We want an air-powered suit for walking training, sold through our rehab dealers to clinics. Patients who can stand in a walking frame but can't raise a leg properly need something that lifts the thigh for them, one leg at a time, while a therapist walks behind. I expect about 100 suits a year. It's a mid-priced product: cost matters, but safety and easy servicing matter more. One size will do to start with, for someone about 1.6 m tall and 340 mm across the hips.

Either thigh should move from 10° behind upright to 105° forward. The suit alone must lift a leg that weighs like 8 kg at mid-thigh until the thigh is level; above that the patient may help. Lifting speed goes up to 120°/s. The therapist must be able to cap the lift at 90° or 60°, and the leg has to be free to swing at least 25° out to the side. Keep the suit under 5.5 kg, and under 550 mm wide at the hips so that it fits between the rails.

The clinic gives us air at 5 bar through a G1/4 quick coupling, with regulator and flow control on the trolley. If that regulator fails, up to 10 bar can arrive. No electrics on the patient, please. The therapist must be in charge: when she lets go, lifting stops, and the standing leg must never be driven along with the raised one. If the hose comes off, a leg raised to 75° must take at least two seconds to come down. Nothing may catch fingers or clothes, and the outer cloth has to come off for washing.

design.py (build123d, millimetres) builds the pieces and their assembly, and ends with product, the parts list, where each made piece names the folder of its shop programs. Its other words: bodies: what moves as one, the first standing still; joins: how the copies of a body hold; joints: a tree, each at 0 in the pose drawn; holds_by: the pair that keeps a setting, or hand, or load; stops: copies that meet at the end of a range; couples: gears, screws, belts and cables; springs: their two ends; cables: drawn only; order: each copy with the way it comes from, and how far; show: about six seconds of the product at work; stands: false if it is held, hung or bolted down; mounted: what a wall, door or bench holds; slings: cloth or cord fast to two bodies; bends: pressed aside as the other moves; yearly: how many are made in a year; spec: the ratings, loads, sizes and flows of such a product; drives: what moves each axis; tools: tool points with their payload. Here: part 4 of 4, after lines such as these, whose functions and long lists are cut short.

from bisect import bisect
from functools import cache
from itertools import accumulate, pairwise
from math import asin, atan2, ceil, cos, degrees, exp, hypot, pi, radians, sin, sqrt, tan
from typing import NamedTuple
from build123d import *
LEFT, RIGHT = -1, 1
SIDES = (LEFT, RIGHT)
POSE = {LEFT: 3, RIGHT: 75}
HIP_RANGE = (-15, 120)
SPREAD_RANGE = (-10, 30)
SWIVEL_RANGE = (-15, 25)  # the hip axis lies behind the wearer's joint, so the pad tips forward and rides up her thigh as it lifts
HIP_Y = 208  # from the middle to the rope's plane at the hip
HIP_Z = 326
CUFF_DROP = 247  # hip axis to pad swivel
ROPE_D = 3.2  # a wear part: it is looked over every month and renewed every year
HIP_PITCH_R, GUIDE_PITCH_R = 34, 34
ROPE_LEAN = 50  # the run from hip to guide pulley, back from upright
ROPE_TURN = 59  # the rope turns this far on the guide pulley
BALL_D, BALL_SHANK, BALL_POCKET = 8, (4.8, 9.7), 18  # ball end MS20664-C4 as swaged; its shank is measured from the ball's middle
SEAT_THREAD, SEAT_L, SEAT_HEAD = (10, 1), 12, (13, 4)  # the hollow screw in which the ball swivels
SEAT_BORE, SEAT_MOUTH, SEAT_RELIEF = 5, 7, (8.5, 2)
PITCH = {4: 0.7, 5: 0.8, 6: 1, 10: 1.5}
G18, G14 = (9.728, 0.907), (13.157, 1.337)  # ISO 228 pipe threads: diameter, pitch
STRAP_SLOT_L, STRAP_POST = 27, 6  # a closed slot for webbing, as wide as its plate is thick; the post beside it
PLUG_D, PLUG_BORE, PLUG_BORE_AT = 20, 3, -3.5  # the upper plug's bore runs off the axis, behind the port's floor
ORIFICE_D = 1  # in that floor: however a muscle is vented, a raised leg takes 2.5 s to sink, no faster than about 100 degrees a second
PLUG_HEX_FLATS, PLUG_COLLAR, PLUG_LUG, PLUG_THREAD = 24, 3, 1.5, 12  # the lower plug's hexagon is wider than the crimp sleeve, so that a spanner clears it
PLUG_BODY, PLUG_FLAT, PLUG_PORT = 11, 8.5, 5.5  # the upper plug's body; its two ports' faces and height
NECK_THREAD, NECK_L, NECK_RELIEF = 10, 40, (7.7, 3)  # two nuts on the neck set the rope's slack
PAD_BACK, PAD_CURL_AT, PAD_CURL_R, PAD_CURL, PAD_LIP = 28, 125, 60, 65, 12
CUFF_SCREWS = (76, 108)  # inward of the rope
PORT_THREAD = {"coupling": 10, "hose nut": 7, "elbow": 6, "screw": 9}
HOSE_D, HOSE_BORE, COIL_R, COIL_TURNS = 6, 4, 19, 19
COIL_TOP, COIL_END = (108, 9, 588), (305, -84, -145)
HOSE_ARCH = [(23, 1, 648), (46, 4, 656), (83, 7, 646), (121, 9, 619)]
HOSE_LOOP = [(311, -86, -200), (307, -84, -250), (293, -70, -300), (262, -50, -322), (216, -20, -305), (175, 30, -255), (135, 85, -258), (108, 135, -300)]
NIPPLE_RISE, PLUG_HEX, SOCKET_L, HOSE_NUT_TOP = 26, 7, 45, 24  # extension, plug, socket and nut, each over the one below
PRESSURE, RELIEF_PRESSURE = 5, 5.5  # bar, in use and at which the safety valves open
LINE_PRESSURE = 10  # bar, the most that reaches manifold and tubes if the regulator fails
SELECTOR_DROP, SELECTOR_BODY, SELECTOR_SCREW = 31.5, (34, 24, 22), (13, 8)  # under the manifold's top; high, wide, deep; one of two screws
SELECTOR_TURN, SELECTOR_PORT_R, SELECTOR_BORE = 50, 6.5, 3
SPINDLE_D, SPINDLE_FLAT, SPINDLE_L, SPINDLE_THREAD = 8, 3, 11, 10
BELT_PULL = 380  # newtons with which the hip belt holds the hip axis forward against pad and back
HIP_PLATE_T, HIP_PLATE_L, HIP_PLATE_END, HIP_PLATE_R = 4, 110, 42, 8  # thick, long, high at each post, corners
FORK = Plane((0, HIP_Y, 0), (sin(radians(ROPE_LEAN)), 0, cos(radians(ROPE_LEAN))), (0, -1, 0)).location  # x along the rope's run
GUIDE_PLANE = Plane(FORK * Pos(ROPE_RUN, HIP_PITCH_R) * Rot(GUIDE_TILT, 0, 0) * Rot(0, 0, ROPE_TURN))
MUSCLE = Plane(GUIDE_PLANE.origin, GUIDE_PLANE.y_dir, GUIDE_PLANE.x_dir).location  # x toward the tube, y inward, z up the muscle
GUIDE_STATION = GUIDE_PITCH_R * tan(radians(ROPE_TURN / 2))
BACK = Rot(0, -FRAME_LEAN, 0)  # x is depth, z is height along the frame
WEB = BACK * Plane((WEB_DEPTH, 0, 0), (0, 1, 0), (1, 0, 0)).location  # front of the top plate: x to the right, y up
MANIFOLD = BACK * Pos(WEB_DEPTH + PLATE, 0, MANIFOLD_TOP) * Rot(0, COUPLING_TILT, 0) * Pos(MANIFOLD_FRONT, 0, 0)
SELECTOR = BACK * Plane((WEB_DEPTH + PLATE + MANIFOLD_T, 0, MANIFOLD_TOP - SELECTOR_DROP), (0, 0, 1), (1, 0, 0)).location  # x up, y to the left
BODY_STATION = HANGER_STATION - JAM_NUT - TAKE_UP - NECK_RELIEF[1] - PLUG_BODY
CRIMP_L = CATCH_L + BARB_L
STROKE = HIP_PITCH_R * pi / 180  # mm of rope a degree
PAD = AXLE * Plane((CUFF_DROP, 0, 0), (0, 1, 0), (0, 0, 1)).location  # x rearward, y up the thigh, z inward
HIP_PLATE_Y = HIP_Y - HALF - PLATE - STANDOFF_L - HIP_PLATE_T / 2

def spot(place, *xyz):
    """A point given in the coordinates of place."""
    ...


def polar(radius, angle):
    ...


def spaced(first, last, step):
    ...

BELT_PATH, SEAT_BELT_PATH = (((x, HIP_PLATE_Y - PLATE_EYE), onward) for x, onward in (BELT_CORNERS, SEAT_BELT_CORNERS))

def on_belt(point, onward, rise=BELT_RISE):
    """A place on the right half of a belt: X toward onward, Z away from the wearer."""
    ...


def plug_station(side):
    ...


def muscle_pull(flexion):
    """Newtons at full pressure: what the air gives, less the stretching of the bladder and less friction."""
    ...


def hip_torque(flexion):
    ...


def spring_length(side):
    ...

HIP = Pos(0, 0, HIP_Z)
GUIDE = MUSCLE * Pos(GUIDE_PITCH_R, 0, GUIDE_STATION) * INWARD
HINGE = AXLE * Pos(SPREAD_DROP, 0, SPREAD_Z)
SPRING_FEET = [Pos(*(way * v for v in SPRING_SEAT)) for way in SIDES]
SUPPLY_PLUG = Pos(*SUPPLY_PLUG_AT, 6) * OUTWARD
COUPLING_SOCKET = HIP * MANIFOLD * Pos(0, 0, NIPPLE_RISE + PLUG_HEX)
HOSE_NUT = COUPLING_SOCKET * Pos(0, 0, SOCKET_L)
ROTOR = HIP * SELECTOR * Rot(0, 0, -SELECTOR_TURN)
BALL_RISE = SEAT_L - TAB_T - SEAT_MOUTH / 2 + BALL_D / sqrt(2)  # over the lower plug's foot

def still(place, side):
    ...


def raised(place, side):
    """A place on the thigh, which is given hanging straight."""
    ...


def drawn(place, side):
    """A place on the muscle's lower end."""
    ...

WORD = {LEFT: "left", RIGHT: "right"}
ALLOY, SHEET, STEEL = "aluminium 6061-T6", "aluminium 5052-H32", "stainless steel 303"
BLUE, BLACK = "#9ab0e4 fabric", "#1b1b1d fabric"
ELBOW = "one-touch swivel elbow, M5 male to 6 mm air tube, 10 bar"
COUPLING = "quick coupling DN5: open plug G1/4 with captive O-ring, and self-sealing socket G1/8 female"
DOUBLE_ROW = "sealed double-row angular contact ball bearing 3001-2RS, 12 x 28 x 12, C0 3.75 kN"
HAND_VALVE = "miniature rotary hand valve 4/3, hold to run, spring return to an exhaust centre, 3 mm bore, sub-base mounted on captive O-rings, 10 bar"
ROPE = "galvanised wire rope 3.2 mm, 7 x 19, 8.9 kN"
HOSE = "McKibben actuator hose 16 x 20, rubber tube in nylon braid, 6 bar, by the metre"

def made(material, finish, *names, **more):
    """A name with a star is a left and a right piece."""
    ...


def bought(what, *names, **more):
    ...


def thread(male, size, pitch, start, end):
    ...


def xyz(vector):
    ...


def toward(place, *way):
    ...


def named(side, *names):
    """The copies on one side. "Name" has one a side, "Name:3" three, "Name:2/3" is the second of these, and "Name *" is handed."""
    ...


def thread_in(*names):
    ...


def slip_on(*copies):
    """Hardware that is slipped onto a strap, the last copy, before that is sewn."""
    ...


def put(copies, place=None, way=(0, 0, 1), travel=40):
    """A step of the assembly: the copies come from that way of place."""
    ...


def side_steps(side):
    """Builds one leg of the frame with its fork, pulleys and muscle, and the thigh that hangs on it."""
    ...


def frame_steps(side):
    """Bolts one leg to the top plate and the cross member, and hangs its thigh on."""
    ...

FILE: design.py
def dressing_steps(side):
    """Closes the cover over one side and fits its straps."""
    back, pad = HIP * BACK, raised(PAD, side)
    return [
        put(named(side, "Cover rear *"), back, (1, 0, 0), 200),
        put(named(side, "Slot binding"), back, (-0.5, side, 0)),
        put(named(side, "Zip"), back, (0, -side, -0.5), 15),
        put(named(side, "Sleeve *"), back, (0, side, 0), 80),
        put(named(side, "Sleeve lining *"), back, (0, -side, 0), 30),
        *thread_in(*named(side, "Cuff")),
        put(named(side, "Cuff eyelet:2"), pad, (1, 0, 0)),
        put(named(side, "Cuff screw:2"), pad, (1, 0, 0)),
        put(named(side, "Hip pad"), back, (0, -side, 0)),
        put(named(side, "Shoulder strap *"), back, (0.3, 0, -1)),
        put(named(side, "Shoulder foam *"), back, (0.8, 0, -1), 20),
        put(named(side, "Chest strap *"), back, (-1, 0, 0)),
        *thread_in(*named(side, "Lock tab")),
        slip_on(*named(side, "Side ladder lock", "Lock tab")),
        slip_on(*named(side, "Belt ladder lock", "Belt side")),
        put(named(side, "Belt wing"), back, (0.4, -side, 0)),
        *thread_in(*named(side, "Side strap *", "Belt front *")),  # the side strap is sewn to its cheek on the bench, and only threaded here
    ]


def rope(side):
    """From the nipple round the front of the hip pulley, over the guide pulley and up to the ball."""
    word, wrap = WORD[side], ROPE_LEAN + 90 - POSE[side]

    def point(body, place):
        place = still(place, side)
        return [body, xyz(place.position), toward(place, 1, 0, 0)]

    hip = [FORK * Rot(0, 0, angle) * Pos(0, HIP_PITCH_R) for angle in spaced(0, wrap - 7, 65)[::-1]]
    guide = [GUIDE_PLANE.location * Pos(GUIDE_STATION, GUIDE_PITCH_R) * Rot(0, 0, -angle) * Pos(0, -GUIDE_PITCH_R) for angle in spaced(0, ROPE_TURN, 30)[::-1]]
    shank = GUIDE_PLANE.location * Pos(plug_station(side) + BALL_RISE - BALL_SHANK[1], 0)
    through = [point(f"{word} hip", hip[0]), *(point("frame", place) for place in hip[1:] + guide), point(f"{word} muscle end", shank)]
    return {"d": ROPE_D, "finish": "zinc steel", "through": through}


def hose():
    """Arches back from the coupling, hangs as a stretched coil, and ends in a plain loop."""
    start = HOSE_NUT * Pos(0, 0, HOSE_NUT_TOP)
    top, drop = Vector(COIL_TOP), Vector(COIL_END) - Vector(COIL_TOP)
    axis, turns = Plane(top, Vector(0, 1, 0).cross(drop), drop), spaced(0, COIL_TURNS, 1 / 6)
    coil = [axis.from_local_coords((*polar(COIL_R, 360 * turn), drop.length * turn / COIL_TURNS)) for turn in turns]
    end = SUPPLY_PLUG * Pos(0, 0, HOSE_NUT_TOP)
    points = [start.position, *(HIP.position + point for point in (*HOSE_ARCH, *coil, *HOSE_LOOP)), end.position]
    ways = [toward(start, 0, 0, 1), *(xyz(((b - a).normalized() + (c - b).normalized()).normalized()) for a, b, c in zip(points, points[1:], points[2:])), toward(end, 0, 0, -1)]
    return {"d": HOSE_D, "finish": "black plastic", "through": [["frame" if k else "hose end", xyz(point), way] for k, (point, way) in enumerate(zip(points, ways))]}


def pad_middle(side):
    return xyz(raised(PAD * Pos(PAD_BACK, 0, sum(CUFF_SCREWS) / 2), side).position)


def belt_load(side):
    """The taut belt runs straight from the hip plate's front post to the front of the hips."""
    post, onward = (HIP_PLATE_L - STRAP_POST) / -2, BELT_PATH[1]
    place = still(on_belt((post, HIP_PLATE_Y), onward), side)
    return {"on": named(side, "Hip plate")[0], "newtons": BELT_PULL, "way": toward(place, 1, 0, 0), "at": xyz(place.position)}


def side_joints(side):
    word, hinge, pad, guide, end = WORD[side], raised(HINGE, side), raised(PAD, side), still(GUIDE, side), drawn(Location(), side)
    flexion = [angle - POSE[side] for angle in HIP_RANGE]
    return [
        {"name": f"{word} hip", "type": "hinge", "on": "frame", "moves": f"{word} hip", "at": [0, side * HIP_Y, HIP_Z], "axis": [0, 1, 0], "range": flexion},
        # Spread and swivel are free: the wearer's thigh sets them.
        {"name": f"{word} spread", "type": "hinge", "on": f"{word} hip", "moves": f"{word} thigh", "at": xyz(hinge.position), "axis": toward(hinge, 0, 1, 0), "range": list(SPREAD_RANGE), "holds_by": "load"},
        {"name": f"{word} swivel", "type": "hinge", "on": f"{word} thigh", "moves": f"{word} pad", "at": xyz(pad.position), "axis": [0, 1, 0], "range": list(SWIVEL_RANGE), "holds_by": "load"},
        # The muscle has no guide: it shortens along the line in which the rope holds it
        {"name": f"{word} muscle", "type": "slide", "on": "frame", "moves": f"{word} muscle end", "at": xyz(end.position), "axis": toward(end, 0, 0, 1), "range": [angle * STROKE for angle in flexion]},
        # An idler, which the rope turns.
        {"name": f"{word} guide pulley", "type": "hinge", "on": "frame", "moves": f"{word} guide pulley", "at": xyz(guide.position), "axis": toward(guide, 0, 0, side)},
    ]


SIDE_BODIES = {
    "hip": ["Hip pulley", "Hip bearing outer ring", "Inboard bearing outer ring", "Outer ring spacer", "Hip circlip", "Rope nipple", "Hip arm", "Arm pin", "Arm screw:2", "Hinge bush:2"],
    "thigh": ["Yoke", "Hinge pin", "Hinge clip", "Thigh bar", "Thigh bolt:2", "Thigh nut:2", "Swivel pin", "Swivel washer", "Swivel screw", "Swivel stop", "Sleeve *", "Sleeve lining *"],
    "pad": ["Pad shell", "Swivel bush:2", "Cushion", "Cuff", "Cuff eyelet:2", "Cuff screw:2"],
    "muscle end": ["Lower plug", "Lower crimp sleeve", "Muscle bladder *", "Spring tab", "Rope seat", "Rope ball"],
    "guide pulley": ["Guide pulley", "Guide bearing outer ring", "Guide circlip"],
}
SIDE_JOINS = [
    *((block, "Frame tube", "glue") for block in ("Knee block", "Collar", "Anchor block")),  # epoxy, cured in a jig with the pins and sleeves
    *((f"Knee pin:{k}/2", "Knee block", "glue") for k in (1, 2)),
    *((f"Crush sleeve:{k}/3", block, "glue") for k, block in enumerate(("Collar", "Anchor block", "Anchor block"), 1)),
    ("Hip bearing outer ring", "Hip pulley", "press"),
    ("Inboard bearing outer ring", "Hip pulley", "press"),
    ("Guide bearing outer ring", "Guide pulley", "press"),
    ("Hip circlip", "Hip pulley", "snap"),
    ("Guide circlip", "Guide pulley", "snap"),
    *((f"Guide spacer:{k}/2", "Guide bearing inner ring", "press") for k in (1, 2)),
    *(("Keeper", f"Guide spacer:{k}/2", "snap") for k in (1, 2)),
    ("Arm pin", "Hip pulley", "press"),  # pins and bought bushes come oversize, and are drawn as fitted
    *((f"Stop sleeve:{k}/2", f"Stop stud:{k}/2", "press") for k in (1, 2)),
    ("Hinge bush:1/2", "Hip arm", "press"),
    ("Hinge bush:2/2", "Hip arm", "press"),
    ("Swivel stop", "Thigh bar", "press"),
    *((f"Swivel bush:{k}/2", "Pad shell", "press") for k in (1, 2)),
    ("Cushion", "Pad shell", "glue"),
    ("Hip pad", "Hip plate", "glue"),  # on self-adhesive hook and loop, so that it peels off
    ("Shoulder foam *", "Shoulder strap *", "glue"),
    ("Upper crimp sleeve", "Muscle braid *", "crimp"),
    ("Lower crimp sleeve", "Muscle braid *", "crimp"),
    ("Muscle braid *", "Upper plug", "crimp"),
    ("Muscle braid *", "Lower plug", "crimp"),
    ("Muscle bladder *", "Upper plug", "crimp"),
    ("Muscle bladder *", "Lower plug", "crimp"),
    ("Air tube", "Elbow body:1/2", "press"),  # held by the elbow's collet, and let go by its collar
    ("Air tube", "Elbow body:2/2", "press"),
    ("Cover front *", "Cover rear *", "sew"),  # the outer seam
    ("Zip", "Cover front *", "sew"),
    ("Zip", "Cover rear *", "sew"),
    ("Sleeve *", "Cover front *", "sew"),
    ("Sleeve *", "Cover rear *", "sew"),
    ("Sleeve lining *", "Sleeve *", "sew"),  # along the front edge; the rear edge closes by hook and loop
    ("Shoulder webbing *", "Shoulder strap *", "sew"),
    ("Lock tab", "Shoulder strap *", "sew"),
    ("Chest strap *", "Shoulder strap *", "sew"),
    ("Slot binding", "Cover front *", "sew"),
    ("Belt side", "Belt wing", "sew"),
]
PUSHED_ASIDE = {"Sleeve *": [*SIDE_BODIES["hip"], "Guide pulley"], "Belt front *": ["Pad shell"]}


def selector_angle(side):
    return (RIGHT - side) * SELECTOR_TURN


def lift(side, angle, swivel, seconds):
    word, turn = WORD[side], angle - POSE[side]
    return {"move": {f"{word} hip": turn, f"{word} guide pulley": -turn * HIP_PITCH_R / GUIDE_PITCH_R, f"{word} swivel": swivel, f"{word} spread": swivel / 3}, "seconds": seconds}


def select(side):
    return {"move": {"selector": selector_angle(side)}, "seconds": 0.2}


product = {
    "name": "Pneumatic hip training suit, thigh-raise type",
    "yearly": 100,
    "pieces": {
        **made(ALLOY, "anodised aluminium", "Frame tube", "Knee block", "Collar", "Anchor block", "Hip pulley", "Hip arm", "Yoke", "Manifold", "Swivel pin"),
        **made(ALLOY, "anodised aluminium", "Upper plug", threads=[thread(True, NECK_THREAD, PITCH[NECK_THREAD], PLUG_BODY + NECK_L, PLUG_BODY + NECK_RELIEF[1])]),
        **made(ALLOY, "anodised aluminium", "Lower plug", threads=[thread(False, *SEAT_THREAD, PLUG_COLLAR, PLUG_COLLAR - PLUG_THREAD)]),
        **made(ALLOY, "aluminium", "Hip spacer", "Inner ring spacer", "Outer ring spacer", "Guide spacer", "Standoff", "Knee pin", "Crush sleeve"),
        **made(ALLOY, "black anodised aluminium", "Guard eyelet", folder="eyelet"),
        **made(ALLOY, "black anodised aluminium", "Cuff eyelet"),
        **made("aluminium 6061-T4", "aluminium", "Upper crimp sleeve", "Lower crimp sleeve", folder="crimp_sleeve", set=True),
        **made(SHEET, "anodised aluminium", "Top plate", "Cross member", "Inner cheek *", "Outer cheek *", "Hip plate", "Thigh bar"),
        **made(SHEET, "anodised aluminium", "Spring tab", "Spring hanger", folder="spring_tab"),
        **made(SHEET, "black anodised aluminium", "Pad shell", "Strap bar"),
        **made(STEEL, "stainless steel", "Hip shaft", folder="axle"),
        **made(STEEL, "stainless steel", "Stop stud", "Hinge pin"),
        **made(STEEL, "stainless steel", "Rope seat", threads=[thread(True, *SEAT_THREAD, SEAT_L, SEAT_RELIEF[1])]),
        **made("stainless steel 304", "stainless steel", "Rope spring *"),
        **made("acetal (POM)", "white plastic", "Guide pulley", "Swivel bush"),
        **made("ABS", "black plastic", "Back plate"),
        **made("PA12", "black plastic", "Guard *", "Keeper"),
        **made("PA12", "red plastic", "Selector handle"),
        **made("rubber", "black rubber", "Stop sleeve"),  # polyurethane, 90 Shore A
        **made("fabric", BLUE, "Cover front *", "Cover rear *", "Hood", "Hood front", "Sleeve *", "Sleeve lining *"),
        **made("fabric", BLACK, "Shoulder webbing *", "Lock tab", "Side strap *", "Chest strap *", "Belt side", "Belt front *", "Seat belt *", "Top loop", "Cuff", "Shoulder strap *", "Belt wing", "Slot binding"),
        **made("foam", BLACK, "Shoulder foam *", "Hip pad", "Back pad", "Cushion"),
        # Every screw that has no lock nut, and the rope's seat, is set with medium thread locker. M8 and M10 take 12 N m, M6 6, M5 4 and M4 2;
        # the handle screw, whose head bears on plastic, takes 0.3.
        **bought("ISO7380 M8x55", "Guide axle"),
        **bought("ISO7380 M6x50", "Frame bolt"),
        **bought("ISO7380 M6x22", "Thigh bolt"),
        **bought("ISO7380 M6x16", "Inner knee screw", "Outer knee screw", "Hip shaft screw", "Swivel screw"),
        **bought("ISO7380 M6x12", "Stop screw"),
        **bought("ISO7380 M5x22", "Hip plate bolt"),
        **bought("ISO7380 M5x20", "Strap screw", finish="blackened steel"),
        **bought("ISO7380 M5x16", "Arm screw"),
        **bought("ISO7380 M5x8", "Cuff screw", finish="blackened steel"),
        **bought("ISO7380 M4x30", "Selector screw"),
        **bought("ISO7380 M4x12", "Manifold screw", "Handle screw"),
        **bought("ISO7040 M8", "Guide nut"),
        **bought("ISO7040 M6", "Frame nut", "Thigh nut"),
        **bought("ISO7040 M5", "Strap nut"),
        **bought("ISO4032 M10", "Anchor nut"),
        **bought("ISO4035 M10", "Jam nut"),
        **bought("hardened clamping washer DIN 6340 M6, 17 x 3", "Hip shaft washer", "Swivel washer", material="hardened steel", finish="blackened steel", grams=4.6),
        **bought("ISO2338 5x20", "Arm pin"),
        **bought("slotted spring pin ISO 8752 4 x 12", "Swivel stop", material="spring steel", finish="oiled spring steel", grams=0.7),
        **bought("DIN6799 6", "Hinge clip"),
        **bought("BEARING 6001", "Hip bearing inner ring", "Guide bearing inner ring", grams=6),
        **bought("BEARING 6001", "Hip bearing outer ring", "Guide bearing outer ring", grams=16),
        **bought(DOUBLE_ROW, "Inboard bearing inner ring", material="bearing steel 100Cr6", finish="steel", grams=9),
        **bought(DOUBLE_ROW, "Inboard bearing outer ring", material="bearing steel 100Cr6", finish="steel", grams=22),
        **bought("bore circlip DIN 472 28 x 1.2, groove 29.4 x 1.3", "Hip circlip", "Guide circlip", material="spring steel", finish="blackened spring steel", grams=1.8),
        **bought("flanged plain bush 8 x 10 x 7.5, flange 15, plastic", "Hinge bush", material="filled pa6 with solid lubricant", finish="dark grey plastic", grams=0.45),
        **bought(f"barrel nipple 8 x 11, swaged on {ROPE}", "Rope nipple", material="stainless steel", finish="stainless steel", grams=4),
        **bought(f"ball end with single shank MS20664-C4, swaged on {ROPE}", "Rope ball", material="stainless steel", finish="stainless steel", grams=2.5),
        **bought(HOSE, "Muscle braid left", "Muscle braid right", material="nylon fabric", finish="#30343a fabric", grams=18),
        **bought(HOSE, "Muscle bladder left", "Muscle bladder right", material="rubber", finish="black rubber", grams=20),
        **bought(ELBOW, "Elbow stud", material="brass", finish="nickel", grams=2.5, threads=[thread(True, 5, PITCH[5], 0, -4)]),
        **bought(ELBOW, "Elbow body", material="pbt", finish="black plastic", grams=4.2),
        **bought("polyurethane air tube 6 x 4, 10 bar, by the metre", "Air tube", material="TPU", finish="black plastic", flexible=True, grams=2.6),
        **bought("hexagon extension G1/4, male with captive O-ring and female, 34 long", "Extension", material="brass", finish="nickel", grams=36, threads=[thread(True, *G14, 0, -8), thread(False, *G14, NIPPLE_RISE, NIPPLE_RISE - PORT_THREAD["coupling"])]),
        **bought(COUPLING, "Coupling plug", material="brass", finish="nickel", grams=24, threads=[thread(True, *G14, 0, -8)]),
        **bought(COUPLING, "Coupling socket", material="brass", finish="nickel", grams=58, threads=[thread(False, *G18, SOCKET_L, SOCKET_L - PORT_THREAD["hose nut"])]),
        **bought("tube fitting G1/8 with captive O-ring and union nut for 6 x 4 tube", "Hose nut", material="brass", finish="brass", grams=16, threads=[thread(True, *G18, 0, -6)]),
        **bought("quick coupling plug DN5 with union nut for 6 x 4 tube", "Supply plug", material="brass", finish="brass", grams=20),
        **bought(f"miniature safety valve M5 with captive O-ring, 2 mm bore, set to {RELIEF_PRESSURE} bar", "Safety valve", material="brass", finish="brass", grams=6, threads=[thread(True, 5, PITCH[5], 0, -4)]),
        **bought(HAND_VALVE, "Selector valve", material="aluminium", finish="anodised aluminium", grams=37),
        **bought(HAND_VALVE, "Selector rotor", material="stainless steel", finish="stainless steel", grams=19, threads=[thread(False, 4, PITCH[4], SELECTOR_BODY[2] + SPINDLE_L, SELECTOR_BODY[2] + SPINDLE_L - SPINDLE_THREAD)]),
        **bought("ladder lock for 25 mm webbing, acetal, black", "Side ladder lock", "Seat ladder lock", material="pom", finish="black plastic", grams=4),
        **bought("ladder lock for 25 mm webbing, aluminium, 2 kN", "Belt ladder lock", material="aluminium", finish="black anodised aluminium", grams=7.5),
        **bought("quick-release strap buckle for 25 mm webbing, aluminium, 2 kN", "Belt buckle socket", "Belt buckle plug", material="aluminium", finish="black anodised aluminium", grams=6),
        **bought("coil zip no. 5, open-ended, 330 long", "Zip", material="fabric", finish=BLUE, grams=6),
        **bought("quick-release strap buckle for 50 mm webbing, acetal", "Chest buckle socket", "Chest buckle plug", material="pom", finish="black plastic", grams=11.5),
    },
    "bodies": {
        "frame": [],
        **{f"{WORD[side]} {body}": named(side, *names) for side in SIDES for body, names in SIDE_BODIES.items()},
        "selector": ["Selector rotor-1", "Selector handle-1", "Handle screw-1"],
        "hose end": ["Coupling socket-1", "Hose nut-1"],
    },
    "joins": [
        *([*named(side, first, second), how] for side in SIDES for first, second, how in SIDE_JOINS),
        *([f"Cover {panel} left-1", f"Cover {panel} right-1", "sew"] for panel in ("front", "rear")),
        *([*named(side, "Cover rear *"), "Hood-1", "sew"] for side in SIDES),
        *([*named(side, "Cover front *"), "Hood front-1", "sew"] for side in SIDES),
        ["Hood front-1", "Hood-1", "sew"],
        ["Top loop-1", "Shoulder webbing right-1", "sew"],
        *(["Back plate-1", member, "glue"] for member in ("Cross member-1", "Top plate-1")),  # structural acrylic tape; the load presses it on
        ["Back pad-1", "Back plate-1", "glue"],
    ],
    "joints": [
        *(joint for side in SIDES for joint in side_joints(side)),
        # The socket also pulls off when its sleeve is drawn back: it then shuts the hose, and the suit empties
        {"name": "hose swivel", "type": "hinge", "on": "frame", "moves": "hose end", "at": xyz(COUPLING_SOCKET.position), "axis": toward(MANIFOLD, 0, 0, 1)},
        # Right, off, left; hold to run. Whenever the helper lets go, the valve's spring centres it, which shuts the supply and vents both muscles.
        {"name": "selector", "type": "hinge", "on": "frame", "moves": "selector", "at": xyz(ROTOR.position), "axis": toward(SELECTOR, 0, 0, 1), "range": [0, selector_angle(LEFT)], "holds_by": "hand"},
    ],
    "stops": [
        {"joint": f"{WORD[side]} {joint}", "at": end, "between": named(side, mover, stop)}
        for side in SIDES
        for joint, ends, mover, stops in (
            ("hip", [angle - POSE[side] for angle in HIP_RANGE], "Hip arm", ("Stop sleeve:1/2", "Stop sleeve:2/2")),
            ("spread", SPREAD_RANGE, "Yoke", ("Hip arm", "Hip arm")),
            ("swivel", SWIVEL_RANGE, "Pad shell", ("Swivel stop", "Swivel stop")),
        )
        for end, stop in zip(ends, stops)
    ],
    "couples": [{"follows": f"{WORD[side]} muscle", "drive": f"{WORD[side]} hip", "ratio": STROKE, "cable": True} for side in SIDES],
    "bends": [[*named(side, cloth), copy] for side in SIDES for cloth, others in PUSHED_ASIDE.items() for copy in named(side, *others)],
    # Braid and bladder are fast at both ends; when filled they don't fold, but swell and shorten
    "slings": [
        [*named(side, name), "frame", f"{WORD[side]} {body}"]
        for side in SIDES
        for name, body in (("Sleeve *", "thigh"), ("Muscle braid *", "muscle end"), ("Muscle bladder *", "muscle end"))
    ],
    "springs": [
        {"copy": copy, "from": [f"{WORD[side]} muscle end", xyz(drawn(foot, side).position)], "to": ["frame", xyz(drawn(foot * Pos(0, 0, spring_length(side)), side).position)]}
        for side in SIDES
        for copy, foot in zip(named(side, "Rope spring *:2"), SPRING_FEET)
    ],
    # Supply: air at up to 5 bar, from a regulator and a throttle off the body, which set torque and lifting speed. There are no electrics.
    # Coiled hose > quick coupling > manifold > selector > one 6 x 4 tube > orifice > one muscle with its safety valve; the other muscle is vented.
    "cables": [*(rope(side) for side in SIDES), hose()],
    # At 5 bar, after the bladder's and friction's share, a muscle gives 50 N m with the thigh upright and 21 with it level, where the
    # leg weighs most: that is its rating. Above 93 degrees the wearer adds to it; at 120 it gives 13 of 18 N m. The leg's weight lowers.
    "drives": [{"joint": f"{WORD[side]} hip", "by": named(side, "Muscle braid *", "Muscle bladder *"), "rated": int(hip_torque(90)), "peak": int(hip_torque(0)), "speed": 120} for side in SIDES],
    "tools": [{"on": named(side, "Pad shell")[0], "at": pad_middle(side), "payload_kg": 8} for side in SIDES],
    "order": [
        *(step for side in SIDES for step in side_steps(side)),
        put(["@left leg"]),
        put(["Top plate-1", "Cross member-1"], HIP, (0, 1, 0), 60),
        put(["@right leg"], HIP, (0, 1, 0), 80),
        *(step for side in SIDES for step in frame_steps(side)),
        {
            "group": "manifold",
            "steps": [
                put(["Manifold-1"]),
                put(["Selector valve-1", "Selector rotor-1"], SELECTOR),
                put(["Selector screw-1", "Selector screw-2"], SELECTOR),
                *(put(named(side, "Elbow stud:1/2", "Elbow body:1/2"), HIP, (0, side, 0)) for side in SIDES),
            ],
        },
        put(["Back plate-1"], WEB, (0, 0, -1)),
        put(["Back pad-1"], WEB, (0, 0, -1)),
        put(["Strap bar-1"], WEB, (0, 0, -1)),
        *thread_in("Shoulder webbing left-1", "Shoulder webbing right-1"),
        put(["Strap screw-1", "Strap screw-2"], WEB, (0, 0, -1), 20),
        put(["Strap nut-1", "Strap nut-2"], WEB),
        put(["@manifold"], WEB, (0, 0, 1), 100),
        put(["Manifold screw-1", "Manifold screw-2"], WEB, (0, 0, -1)),
        put(["Air tube-1", "Air tube-2"], FORK, (1, 0, 0), 60),
        *(put(named(side, "Cover front *"), BACK, (-1, 0, 0), 30) for side in SIDES),
        *(step for side in SIDES for step in dressing_steps(side)),
        put(["Hood-1"], BACK, (0, 0, 1), 100),
        put(["Hood front-1"], BACK, (0, 0, 1), 100),
        put(["Selector handle-1"], SELECTOR, travel=70),
        put(["Handle screw-1"], SELECTOR, travel=70),
        put(["Top loop-1"], BACK, (-1, 0, 1)),
        slip_on("Seat ladder lock-1", "Seat belt left-1"),
        slip_on("Chest buckle socket-1", "Chest buckle plug-1", "Chest strap left-1"),
        slip_on("Belt buckle socket-1", "Belt buckle plug-1", "Belt front left-1"),
        put(["Extension-1"], MANIFOLD),
        put(["Coupling plug-1", "Coupling socket-1"], MANIFOLD),
        put(["Hose nut-1"], MANIFOLD),
        put(["Supply plug-1"], HIP),
    ],
    "show": [select(0), lift(RIGHT, 0, -13, 2.5), select(LEFT), lift(LEFT, 90, 17, 1.2), select(0), lift(LEFT, POSE[LEFT], 0, 2.6), select(RIGHT), lift(RIGHT, POSE[RIGHT], 0, 1)],
    "stands": False,
    "mounted": ["Hip plate-1", "Hip plate-2"],  # nothing is bolted down: the wearer carries it by belts and shoulder straps
    "spec": {
        "grams": 4200,
        "mates": [["Manifold-1", "G1/4"]],
        "flows": [
            {
                "of": "air",
                "bar": PRESSURE,
                "in": xyz(spot(HOSE_NUT, 0, 0, HOSE_NUT_TOP - 2)),
                "out": xyz(still(MUSCLE * Pos(0, PLUG_BORE_AT, BODY_STATION - CRIMP_L + 2), side).position),
                "open": {"selector": selector_angle(side)},
                "shut": {"selector": selector_angle(0)},
                "bore": ORIFICE_D,
            }
            for side in SIDES
        ],
        "loads": [
            {"in": "Manifold-1", "bar": LINE_PRESSURE},
            *({"on": named(side, "Upper plug")[0], "newtons": round(muscle_pull(HIP_RANGE[0])), "way": toward(still(MUSCLE, side), 0, 0, -1)} for side in SIDES),
            *({"on": named(side, "Pad shell")[0], "newtons": round(1000 * hip_torque(HIP_RANGE[0]) / CUFF_DROP), "way": toward(raised(PAD, side), 1, 0, 0), "at": pad_middle(side)} for side in SIDES),
            *(belt_load(side) for side in SIDES),
        ],
    },
}
